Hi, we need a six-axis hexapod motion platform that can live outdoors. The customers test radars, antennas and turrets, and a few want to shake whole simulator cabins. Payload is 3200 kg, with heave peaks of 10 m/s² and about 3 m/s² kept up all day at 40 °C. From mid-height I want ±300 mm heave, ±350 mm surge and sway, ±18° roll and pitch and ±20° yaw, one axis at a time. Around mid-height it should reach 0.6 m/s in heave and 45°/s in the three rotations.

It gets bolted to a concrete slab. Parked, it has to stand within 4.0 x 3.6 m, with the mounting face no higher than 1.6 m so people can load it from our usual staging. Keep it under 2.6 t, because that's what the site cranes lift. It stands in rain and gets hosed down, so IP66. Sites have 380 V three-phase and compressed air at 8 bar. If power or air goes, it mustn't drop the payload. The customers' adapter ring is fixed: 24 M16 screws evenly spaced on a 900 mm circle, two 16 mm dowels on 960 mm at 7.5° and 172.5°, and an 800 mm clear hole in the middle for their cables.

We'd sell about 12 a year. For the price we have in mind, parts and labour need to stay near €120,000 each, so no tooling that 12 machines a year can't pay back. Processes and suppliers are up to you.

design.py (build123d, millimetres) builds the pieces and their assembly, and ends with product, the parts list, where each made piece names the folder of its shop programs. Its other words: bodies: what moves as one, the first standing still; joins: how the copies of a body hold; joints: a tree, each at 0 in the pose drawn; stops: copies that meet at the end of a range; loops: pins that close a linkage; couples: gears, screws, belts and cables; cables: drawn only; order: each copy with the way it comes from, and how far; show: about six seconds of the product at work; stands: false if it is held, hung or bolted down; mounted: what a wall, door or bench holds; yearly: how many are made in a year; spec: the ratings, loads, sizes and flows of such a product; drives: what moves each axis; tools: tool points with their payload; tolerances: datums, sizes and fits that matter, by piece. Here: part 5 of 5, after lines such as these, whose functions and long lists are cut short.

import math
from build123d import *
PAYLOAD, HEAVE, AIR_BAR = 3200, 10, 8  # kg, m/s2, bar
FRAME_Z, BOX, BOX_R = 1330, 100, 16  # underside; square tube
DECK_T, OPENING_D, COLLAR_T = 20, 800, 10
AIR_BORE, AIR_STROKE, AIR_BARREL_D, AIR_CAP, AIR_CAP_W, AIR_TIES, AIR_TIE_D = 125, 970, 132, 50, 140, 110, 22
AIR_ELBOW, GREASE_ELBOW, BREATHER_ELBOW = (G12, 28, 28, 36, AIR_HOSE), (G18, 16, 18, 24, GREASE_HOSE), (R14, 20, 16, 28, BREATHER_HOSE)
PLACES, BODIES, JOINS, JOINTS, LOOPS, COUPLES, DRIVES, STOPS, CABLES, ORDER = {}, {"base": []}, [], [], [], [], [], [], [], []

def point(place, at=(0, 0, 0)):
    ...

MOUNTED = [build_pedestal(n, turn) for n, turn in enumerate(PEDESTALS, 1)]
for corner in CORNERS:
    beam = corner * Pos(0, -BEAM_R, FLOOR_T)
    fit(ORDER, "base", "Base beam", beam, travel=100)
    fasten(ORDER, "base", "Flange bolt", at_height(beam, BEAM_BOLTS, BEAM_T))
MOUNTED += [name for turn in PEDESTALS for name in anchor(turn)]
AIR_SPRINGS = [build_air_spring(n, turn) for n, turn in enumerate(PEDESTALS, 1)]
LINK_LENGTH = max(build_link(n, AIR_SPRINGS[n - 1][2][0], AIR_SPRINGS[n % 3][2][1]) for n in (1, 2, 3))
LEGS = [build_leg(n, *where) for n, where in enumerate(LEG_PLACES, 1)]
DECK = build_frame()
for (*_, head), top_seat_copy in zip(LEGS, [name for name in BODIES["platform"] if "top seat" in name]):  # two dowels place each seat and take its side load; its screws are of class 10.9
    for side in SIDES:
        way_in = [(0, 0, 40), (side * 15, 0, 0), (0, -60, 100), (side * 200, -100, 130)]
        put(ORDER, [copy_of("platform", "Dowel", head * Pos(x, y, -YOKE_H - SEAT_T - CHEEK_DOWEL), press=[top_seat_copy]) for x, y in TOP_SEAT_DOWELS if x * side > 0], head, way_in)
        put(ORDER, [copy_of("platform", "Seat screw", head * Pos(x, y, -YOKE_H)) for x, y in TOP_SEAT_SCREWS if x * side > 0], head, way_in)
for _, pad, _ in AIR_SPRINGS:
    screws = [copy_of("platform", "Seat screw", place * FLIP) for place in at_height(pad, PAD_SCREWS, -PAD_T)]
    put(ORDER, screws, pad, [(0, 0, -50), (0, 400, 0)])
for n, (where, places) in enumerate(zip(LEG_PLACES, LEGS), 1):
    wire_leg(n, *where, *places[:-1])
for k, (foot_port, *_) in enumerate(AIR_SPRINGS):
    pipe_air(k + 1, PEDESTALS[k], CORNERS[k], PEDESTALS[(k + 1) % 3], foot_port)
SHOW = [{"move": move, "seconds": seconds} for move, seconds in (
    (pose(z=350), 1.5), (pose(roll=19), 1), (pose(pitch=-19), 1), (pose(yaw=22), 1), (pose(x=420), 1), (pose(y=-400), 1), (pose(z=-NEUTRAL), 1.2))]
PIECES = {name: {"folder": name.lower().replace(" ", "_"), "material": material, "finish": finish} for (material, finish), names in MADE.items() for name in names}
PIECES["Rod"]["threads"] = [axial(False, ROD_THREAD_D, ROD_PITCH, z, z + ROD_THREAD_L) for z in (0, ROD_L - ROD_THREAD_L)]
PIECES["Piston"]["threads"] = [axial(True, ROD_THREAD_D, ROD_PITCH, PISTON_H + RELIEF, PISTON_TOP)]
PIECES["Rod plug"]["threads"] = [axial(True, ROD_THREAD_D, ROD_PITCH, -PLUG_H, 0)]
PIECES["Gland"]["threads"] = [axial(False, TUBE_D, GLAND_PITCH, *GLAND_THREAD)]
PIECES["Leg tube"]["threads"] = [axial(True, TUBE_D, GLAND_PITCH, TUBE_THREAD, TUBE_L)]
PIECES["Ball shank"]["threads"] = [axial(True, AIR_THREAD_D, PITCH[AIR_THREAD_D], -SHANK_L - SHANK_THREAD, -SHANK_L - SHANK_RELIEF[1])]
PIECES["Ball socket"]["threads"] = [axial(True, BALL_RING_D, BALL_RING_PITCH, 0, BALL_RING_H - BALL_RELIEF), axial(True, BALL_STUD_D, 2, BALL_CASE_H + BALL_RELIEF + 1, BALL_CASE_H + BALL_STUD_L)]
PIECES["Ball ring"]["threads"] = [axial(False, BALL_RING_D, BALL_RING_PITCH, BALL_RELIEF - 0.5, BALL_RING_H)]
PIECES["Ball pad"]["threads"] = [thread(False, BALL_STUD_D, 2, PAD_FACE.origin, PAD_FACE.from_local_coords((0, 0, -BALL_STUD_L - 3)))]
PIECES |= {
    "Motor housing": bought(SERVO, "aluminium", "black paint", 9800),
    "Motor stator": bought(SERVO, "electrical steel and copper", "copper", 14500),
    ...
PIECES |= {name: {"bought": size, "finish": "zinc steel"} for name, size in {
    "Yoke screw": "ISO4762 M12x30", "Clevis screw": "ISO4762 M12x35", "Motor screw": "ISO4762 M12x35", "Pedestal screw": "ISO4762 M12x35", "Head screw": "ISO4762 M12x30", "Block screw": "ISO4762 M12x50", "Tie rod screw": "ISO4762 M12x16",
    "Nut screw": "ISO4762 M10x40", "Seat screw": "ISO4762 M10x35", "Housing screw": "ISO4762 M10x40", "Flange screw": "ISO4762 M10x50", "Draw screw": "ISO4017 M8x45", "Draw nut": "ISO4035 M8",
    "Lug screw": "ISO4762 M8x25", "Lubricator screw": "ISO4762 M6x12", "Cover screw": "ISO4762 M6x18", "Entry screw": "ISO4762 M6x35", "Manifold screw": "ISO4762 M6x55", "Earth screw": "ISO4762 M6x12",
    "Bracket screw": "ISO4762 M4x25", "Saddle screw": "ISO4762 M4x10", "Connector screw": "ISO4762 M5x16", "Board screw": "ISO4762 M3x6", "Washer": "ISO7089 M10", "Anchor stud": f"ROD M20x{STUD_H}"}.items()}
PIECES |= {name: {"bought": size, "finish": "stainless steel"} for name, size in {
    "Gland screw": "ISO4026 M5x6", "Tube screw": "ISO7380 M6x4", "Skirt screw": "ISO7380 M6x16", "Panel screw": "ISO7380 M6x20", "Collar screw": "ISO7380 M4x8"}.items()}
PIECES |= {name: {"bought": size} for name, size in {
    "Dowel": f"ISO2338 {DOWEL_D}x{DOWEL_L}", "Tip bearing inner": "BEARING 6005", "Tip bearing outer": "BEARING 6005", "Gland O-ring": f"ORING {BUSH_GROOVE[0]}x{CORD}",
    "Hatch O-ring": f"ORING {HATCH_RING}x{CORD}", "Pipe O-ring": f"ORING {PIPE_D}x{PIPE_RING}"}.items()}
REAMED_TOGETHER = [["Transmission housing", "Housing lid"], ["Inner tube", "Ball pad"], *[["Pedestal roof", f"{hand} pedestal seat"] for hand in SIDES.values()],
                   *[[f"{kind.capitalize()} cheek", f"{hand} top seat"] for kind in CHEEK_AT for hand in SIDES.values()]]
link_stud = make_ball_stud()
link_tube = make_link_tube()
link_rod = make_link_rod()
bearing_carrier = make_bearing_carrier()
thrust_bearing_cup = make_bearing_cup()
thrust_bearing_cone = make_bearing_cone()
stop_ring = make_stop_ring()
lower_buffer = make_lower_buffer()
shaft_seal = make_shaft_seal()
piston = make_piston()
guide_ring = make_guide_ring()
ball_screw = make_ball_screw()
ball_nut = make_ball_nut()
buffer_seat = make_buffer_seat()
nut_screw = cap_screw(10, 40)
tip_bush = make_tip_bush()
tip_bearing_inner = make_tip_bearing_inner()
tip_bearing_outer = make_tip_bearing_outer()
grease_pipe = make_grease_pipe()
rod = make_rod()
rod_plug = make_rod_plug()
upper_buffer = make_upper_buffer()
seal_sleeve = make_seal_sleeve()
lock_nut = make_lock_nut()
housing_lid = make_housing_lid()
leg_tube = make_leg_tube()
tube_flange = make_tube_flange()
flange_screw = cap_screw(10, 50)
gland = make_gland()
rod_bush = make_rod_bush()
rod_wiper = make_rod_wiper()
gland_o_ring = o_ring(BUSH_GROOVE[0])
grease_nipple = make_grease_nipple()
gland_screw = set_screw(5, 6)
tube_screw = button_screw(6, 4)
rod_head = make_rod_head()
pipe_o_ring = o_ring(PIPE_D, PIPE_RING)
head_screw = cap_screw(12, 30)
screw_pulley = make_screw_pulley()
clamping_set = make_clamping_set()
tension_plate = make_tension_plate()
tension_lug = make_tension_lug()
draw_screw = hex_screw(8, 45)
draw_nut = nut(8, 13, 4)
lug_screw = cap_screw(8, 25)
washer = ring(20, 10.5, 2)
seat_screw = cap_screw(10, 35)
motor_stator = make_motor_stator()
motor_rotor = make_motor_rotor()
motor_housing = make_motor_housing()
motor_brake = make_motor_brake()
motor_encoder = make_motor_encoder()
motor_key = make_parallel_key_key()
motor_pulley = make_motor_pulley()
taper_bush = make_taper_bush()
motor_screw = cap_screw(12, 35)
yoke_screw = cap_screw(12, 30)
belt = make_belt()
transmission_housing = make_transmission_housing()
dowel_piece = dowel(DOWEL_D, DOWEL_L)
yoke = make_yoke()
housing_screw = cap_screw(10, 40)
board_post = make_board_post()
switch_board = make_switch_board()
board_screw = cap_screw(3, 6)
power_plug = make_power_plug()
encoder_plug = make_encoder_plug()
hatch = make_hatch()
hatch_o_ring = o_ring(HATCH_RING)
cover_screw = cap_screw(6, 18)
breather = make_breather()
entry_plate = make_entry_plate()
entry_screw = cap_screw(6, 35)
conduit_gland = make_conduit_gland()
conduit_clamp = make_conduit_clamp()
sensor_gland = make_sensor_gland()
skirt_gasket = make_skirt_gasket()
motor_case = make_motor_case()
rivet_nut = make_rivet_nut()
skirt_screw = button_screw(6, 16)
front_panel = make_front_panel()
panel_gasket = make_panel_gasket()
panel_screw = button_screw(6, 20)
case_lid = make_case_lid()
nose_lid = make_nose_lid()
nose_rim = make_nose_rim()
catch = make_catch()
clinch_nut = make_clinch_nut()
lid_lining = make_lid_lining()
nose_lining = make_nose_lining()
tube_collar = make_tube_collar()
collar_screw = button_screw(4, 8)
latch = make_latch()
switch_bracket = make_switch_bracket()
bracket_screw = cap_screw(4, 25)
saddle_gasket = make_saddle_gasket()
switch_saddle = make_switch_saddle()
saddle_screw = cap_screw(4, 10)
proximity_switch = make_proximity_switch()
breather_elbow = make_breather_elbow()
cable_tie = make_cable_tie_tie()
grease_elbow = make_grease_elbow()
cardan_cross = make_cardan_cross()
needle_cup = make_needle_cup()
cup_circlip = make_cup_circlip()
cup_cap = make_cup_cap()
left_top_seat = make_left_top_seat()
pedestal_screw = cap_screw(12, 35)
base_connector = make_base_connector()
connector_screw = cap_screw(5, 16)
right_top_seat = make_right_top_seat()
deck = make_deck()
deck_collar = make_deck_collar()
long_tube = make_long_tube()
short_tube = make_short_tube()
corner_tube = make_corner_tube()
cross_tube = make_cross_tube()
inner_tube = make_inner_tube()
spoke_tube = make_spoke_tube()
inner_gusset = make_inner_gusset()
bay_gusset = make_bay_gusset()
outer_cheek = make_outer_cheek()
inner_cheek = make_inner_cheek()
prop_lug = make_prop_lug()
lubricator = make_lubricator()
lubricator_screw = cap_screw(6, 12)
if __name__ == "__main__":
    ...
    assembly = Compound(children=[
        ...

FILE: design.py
        *[place * link_stud for place in PLACES["Link stud"]],  # Link stud
        *[place * link_tube for place in PLACES["Link tube"]],  # Link tube
        *[place * link_rod for place in PLACES["Link rod"]],  # Link rod
        *[place * bearing_carrier for place in PLACES["Bearing carrier"]],  # Bearing carrier
        *[place * thrust_bearing_cup for place in PLACES["Thrust bearing cup"]],  # Thrust bearing cup
        *[place * thrust_bearing_cone for place in PLACES["Thrust bearing cone"]],  # Thrust bearing cone
        *[place * stop_ring for place in PLACES["Stop ring"]],  # Stop ring
        *[place * lower_buffer for place in PLACES["Lower buffer"]],  # Lower buffer
        *[place * shaft_seal for place in PLACES["Shaft seal"]],  # Shaft seal
        *[place * piston for place in PLACES["Piston"]],  # Piston
        *[place * guide_ring for place in PLACES["Guide ring"]],  # Guide ring
        *[place * ball_screw for place in PLACES["Ball screw"]],  # Ball screw
        *[place * ball_nut for place in PLACES["Ball nut"]],  # Ball nut
        *[place * buffer_seat for place in PLACES["Buffer seat"]],  # Buffer seat
        *[place * nut_screw for place in PLACES["Nut screw"]],  # Nut screw
        *[place * tip_bush for place in PLACES["Tip bush"]],  # Tip bush
        *[place * tip_bearing_inner for place in PLACES["Tip bearing inner"]],  # Tip bearing inner
        *[place * tip_bearing_outer for place in PLACES["Tip bearing outer"]],  # Tip bearing outer
        *[place * grease_pipe for place in PLACES["Grease pipe"]],  # Grease pipe
        *[place * rod for place in PLACES["Rod"]],  # Rod
        *[place * rod_plug for place in PLACES["Rod plug"]],  # Rod plug
        *[place * upper_buffer for place in PLACES["Upper buffer"]],  # Upper buffer
        *[place * seal_sleeve for place in PLACES["Seal sleeve"]],  # Seal sleeve
        *[place * lock_nut for place in PLACES["Lock nut"]],  # Lock nut
        *[place * housing_lid for place in PLACES["Housing lid"]],  # Housing lid
        *[place * leg_tube for place in PLACES["Leg tube"]],  # Leg tube
        *[place * tube_flange for place in PLACES["Tube flange"]],  # Tube flange
        *[place * flange_screw for place in PLACES["Flange screw"]],  # Flange screw
        *[place * gland for place in PLACES["Gland"]],  # Gland
        *[place * rod_bush for place in PLACES["Rod bush"]],  # Rod bush
        *[place * rod_wiper for place in PLACES["Rod wiper"]],  # Rod wiper
        *[place * gland_o_ring for place in PLACES["Gland O-ring"]],  # Gland O-ring
        *[place * grease_nipple for place in PLACES["Grease nipple"]],  # Grease nipple
        *[place * gland_screw for place in PLACES["Gland screw"]],  # Gland screw
        *[place * tube_screw for place in PLACES["Tube screw"]],  # Tube screw
        *[place * rod_head for place in PLACES["Rod head"]],  # Rod head
        *[place * pipe_o_ring for place in PLACES["Pipe O-ring"]],  # Pipe O-ring
        *[place * head_screw for place in PLACES["Head screw"]],  # Head screw
        *[place * screw_pulley for place in PLACES["Screw pulley"]],  # Screw pulley
        *[place * clamping_set for place in PLACES["Clamping set"]],  # Clamping set
        *[place * tension_plate for place in PLACES["Tension plate"]],  # Tension plate
        *[place * tension_lug for place in PLACES["Tension lug"]],  # Tension lug
        *[place * draw_screw for place in PLACES["Draw screw"]],  # Draw screw
        *[place * draw_nut for place in PLACES["Draw nut"]],  # Draw nut
        *[place * lug_screw for place in PLACES["Lug screw"]],  # Lug screw
        *[place * washer for place in PLACES["Washer"]],  # Washer
        *[place * seat_screw for place in PLACES["Seat screw"]],  # Seat screw
        *[place * motor_stator for place in PLACES["Motor stator"]],  # Motor stator
        *[place * motor_rotor for place in PLACES["Motor rotor"]],  # Motor rotor
        *[place * motor_housing for place in PLACES["Motor housing"]],  # Motor housing
        *[place * motor_brake for place in PLACES["Motor brake"]],  # Motor brake
        *[place * motor_encoder for place in PLACES["Motor encoder"]],  # Motor encoder
        *[place * motor_key for place in PLACES["Motor key"]],  # Motor key
        *[place * motor_pulley for place in PLACES["Motor pulley"]],  # Motor pulley
        *[place * taper_bush for place in PLACES["Taper bush"]],  # Taper bush
        *[place * motor_screw for place in PLACES["Motor screw"]],  # Motor screw
        *[place * yoke_screw for place in PLACES["Yoke screw"]],  # Yoke screw
        *[place * belt for place in PLACES["Belt"]],  # Belt
        *[place * transmission_housing for place in PLACES["Transmission housing"]],  # Transmission housing
        *[place * dowel_piece for place in PLACES["Dowel"]],  # Dowel
        *[place * yoke for place in PLACES["Yoke"]],  # Yoke
        *[place * housing_screw for place in PLACES["Housing screw"]],  # Housing screw
        *[place * board_post for place in PLACES["Board post"]],  # Board post
        *[place * switch_board for place in PLACES["Switch board"]],  # Switch board
        *[place * board_screw for place in PLACES["Board screw"]],  # Board screw
        *[place * power_plug for place in PLACES["Power plug"]],  # Power plug
        *[place * encoder_plug for place in PLACES["Encoder plug"]],  # Encoder plug
        *[place * hatch for place in PLACES["Hatch"]],  # Hatch
        *[place * hatch_o_ring for place in PLACES["Hatch O-ring"]],  # Hatch O-ring
        *[place * cover_screw for place in PLACES["Cover screw"]],  # Cover screw
        *[place * breather for place in PLACES["Breather"]],  # Breather
        *[place * entry_plate for place in PLACES["Entry plate"]],  # Entry plate
        *[place * entry_screw for place in PLACES["Entry screw"]],  # Entry screw
        *[place * conduit_gland for place in PLACES["Conduit gland"]],  # Conduit gland
        *[place * conduit_clamp for place in PLACES["Conduit clamp"]],  # Conduit clamp
        *[place * sensor_gland for place in PLACES["Sensor gland"]],  # Sensor gland
        *[place * skirt_gasket for place in PLACES["Skirt gasket"]],  # Skirt gasket
        *[place * motor_case for place in PLACES["Motor case"]],  # Motor case
        *[place * rivet_nut for place in PLACES["Rivet nut"]],  # Rivet nut
        *[place * skirt_screw for place in PLACES["Skirt screw"]],  # Skirt screw
        *[place * front_panel for place in PLACES["Front panel"]],  # Front panel
        *[place * panel_gasket for place in PLACES["Panel gasket"]],  # Panel gasket
        *[place * panel_screw for place in PLACES["Panel screw"]],  # Panel screw
        *[place * case_lid for place in PLACES["Case lid"]],  # Case lid
        *[place * nose_lid for place in PLACES["Nose lid"]],  # Nose lid
        *[place * nose_rim for place in PLACES["Nose rim"]],  # Nose rim
        *[place * catch for place in PLACES["Catch"]],  # Catch
        *[place * clinch_nut for place in PLACES["Clinch nut"]],  # Clinch nut
        *[place * lid_lining for place in PLACES["Lid lining"]],  # Lid lining
        *[place * nose_lining for place in PLACES["Nose lining"]],  # Nose lining
        *[place * tube_collar for place in PLACES["Tube collar"]],  # Tube collar
        *[place * collar_screw for place in PLACES["Collar screw"]],  # Collar screw
        *[place * latch for place in PLACES["Latch"]],  # Latch
        *[place * switch_bracket for place in PLACES["Switch bracket"]],  # Switch bracket
        *[place * bracket_screw for place in PLACES["Bracket screw"]],  # Bracket screw
        *[place * saddle_gasket for place in PLACES["Saddle gasket"]],  # Saddle gasket
        *[place * switch_saddle for place in PLACES["Switch saddle"]],  # Switch saddle
        *[place * saddle_screw for place in PLACES["Saddle screw"]],  # Saddle screw
        *[place * proximity_switch for place in PLACES["Proximity switch"]],  # Proximity switch
        *[place * breather_elbow for place in PLACES["Breather elbow"]],  # Breather elbow
        *[place * cable_tie for place in PLACES["Cable tie"]],  # Cable tie
        *[place * grease_elbow for place in PLACES["Grease elbow"]],  # Grease elbow
        *[place * cardan_cross for place in PLACES["Cardan cross"]],  # Cardan cross
        *[place * needle_cup for place in PLACES["Needle cup"]],  # Needle cup
        *[place * cup_circlip for place in PLACES["Cup circlip"]],  # Cup circlip
        *[place * cup_cap for place in PLACES["Cup cap"]],  # Cup cap
        *[place * left_top_seat for place in PLACES["Left top seat"]],  # Left top seat
        *[place * pedestal_screw for place in PLACES["Pedestal screw"]],  # Pedestal screw
        *[place * base_connector for place in PLACES["Base connector"]],  # Base connector
        *[place * connector_screw for place in PLACES["Connector screw"]],  # Connector screw
        *[place * right_top_seat for place in PLACES["Right top seat"]],  # Right top seat
        *[place * deck for place in PLACES["Deck"]],  # Deck
        *[place * deck_collar for place in PLACES["Deck collar"]],  # Deck collar
        *[place * long_tube for place in PLACES["Long tube"]],  # Long tube
        *[place * short_tube for place in PLACES["Short tube"]],  # Short tube
        *[place * corner_tube for place in PLACES["Corner tube"]],  # Corner tube
        *[place * cross_tube for place in PLACES["Cross tube"]],  # Cross tube
        *[place * inner_tube for place in PLACES["Inner tube"]],  # Inner tube
        *[place * spoke_tube for place in PLACES["Spoke tube"]],  # Spoke tube
        *[place * inner_gusset for place in PLACES["Inner gusset"]],  # Inner gusset
        *[place * bay_gusset for place in PLACES["Bay gusset"]],  # Bay gusset
        *[place * outer_cheek for place in PLACES["Outer cheek"]],  # Outer cheek
        *[place * inner_cheek for place in PLACES["Inner cheek"]],  # Inner cheek
        *[place * prop_lug for place in PLACES["Prop lug"]],  # Prop lug
        *[place * lubricator for place in PLACES["Lubricator"]],  # Lubricator
        *[place * lubricator_screw for place in PLACES["Lubricator screw"]],  # Lubricator screw
    ])

product = {
    "name": "Six-axis electro-pneumatic motion platform, 3200 kg",
    "yearly": 12,
    "pieces": {name: PIECES[name] for name in PLACES},
    "bodies": BODIES, "joins": JOINS, "joints": JOINTS, "loops": LOOPS, "couples": COUPLES, "stops": STOPS, "drives": DRIVES, "cables": CABLES, "order": ORDER,
    "tools": [{"on": DECK, "at": [0, 0, FRAME_Z + BOX + DECK_T], "payload_kg": PAYLOAD}],
    "show": SHOW,
    "stands": False,
    "mounted": MOUNTED,
    "tolerances": {"together": REAMED_TOGETHER},
    "spec": {"size": [3410, 3100, None], "grams": 2340000,
             "volts": 380, "ip": 66,
             "loads": [{"on": DECK, "newtons": round(PAYLOAD * (9.81 + HEAVE), -2), "way": [0, 0, -1]}, *[{"in": f"Air cylinder barrel-{n}", "bar": AIR_BAR} for n in (1, 2, 3)]],
             "flows": [{"of": "air", "bar": AIR_BAR, "in": point(port, (AIR_ELBOW[3] / 2, 0, AIR_ELBOW[2])), "out": point(port, (0, 0, -AIR_CAP_W / 2)), "bore": 13} for port, *_ in AIR_SPRINGS[:1]]},  # the three are alike
}
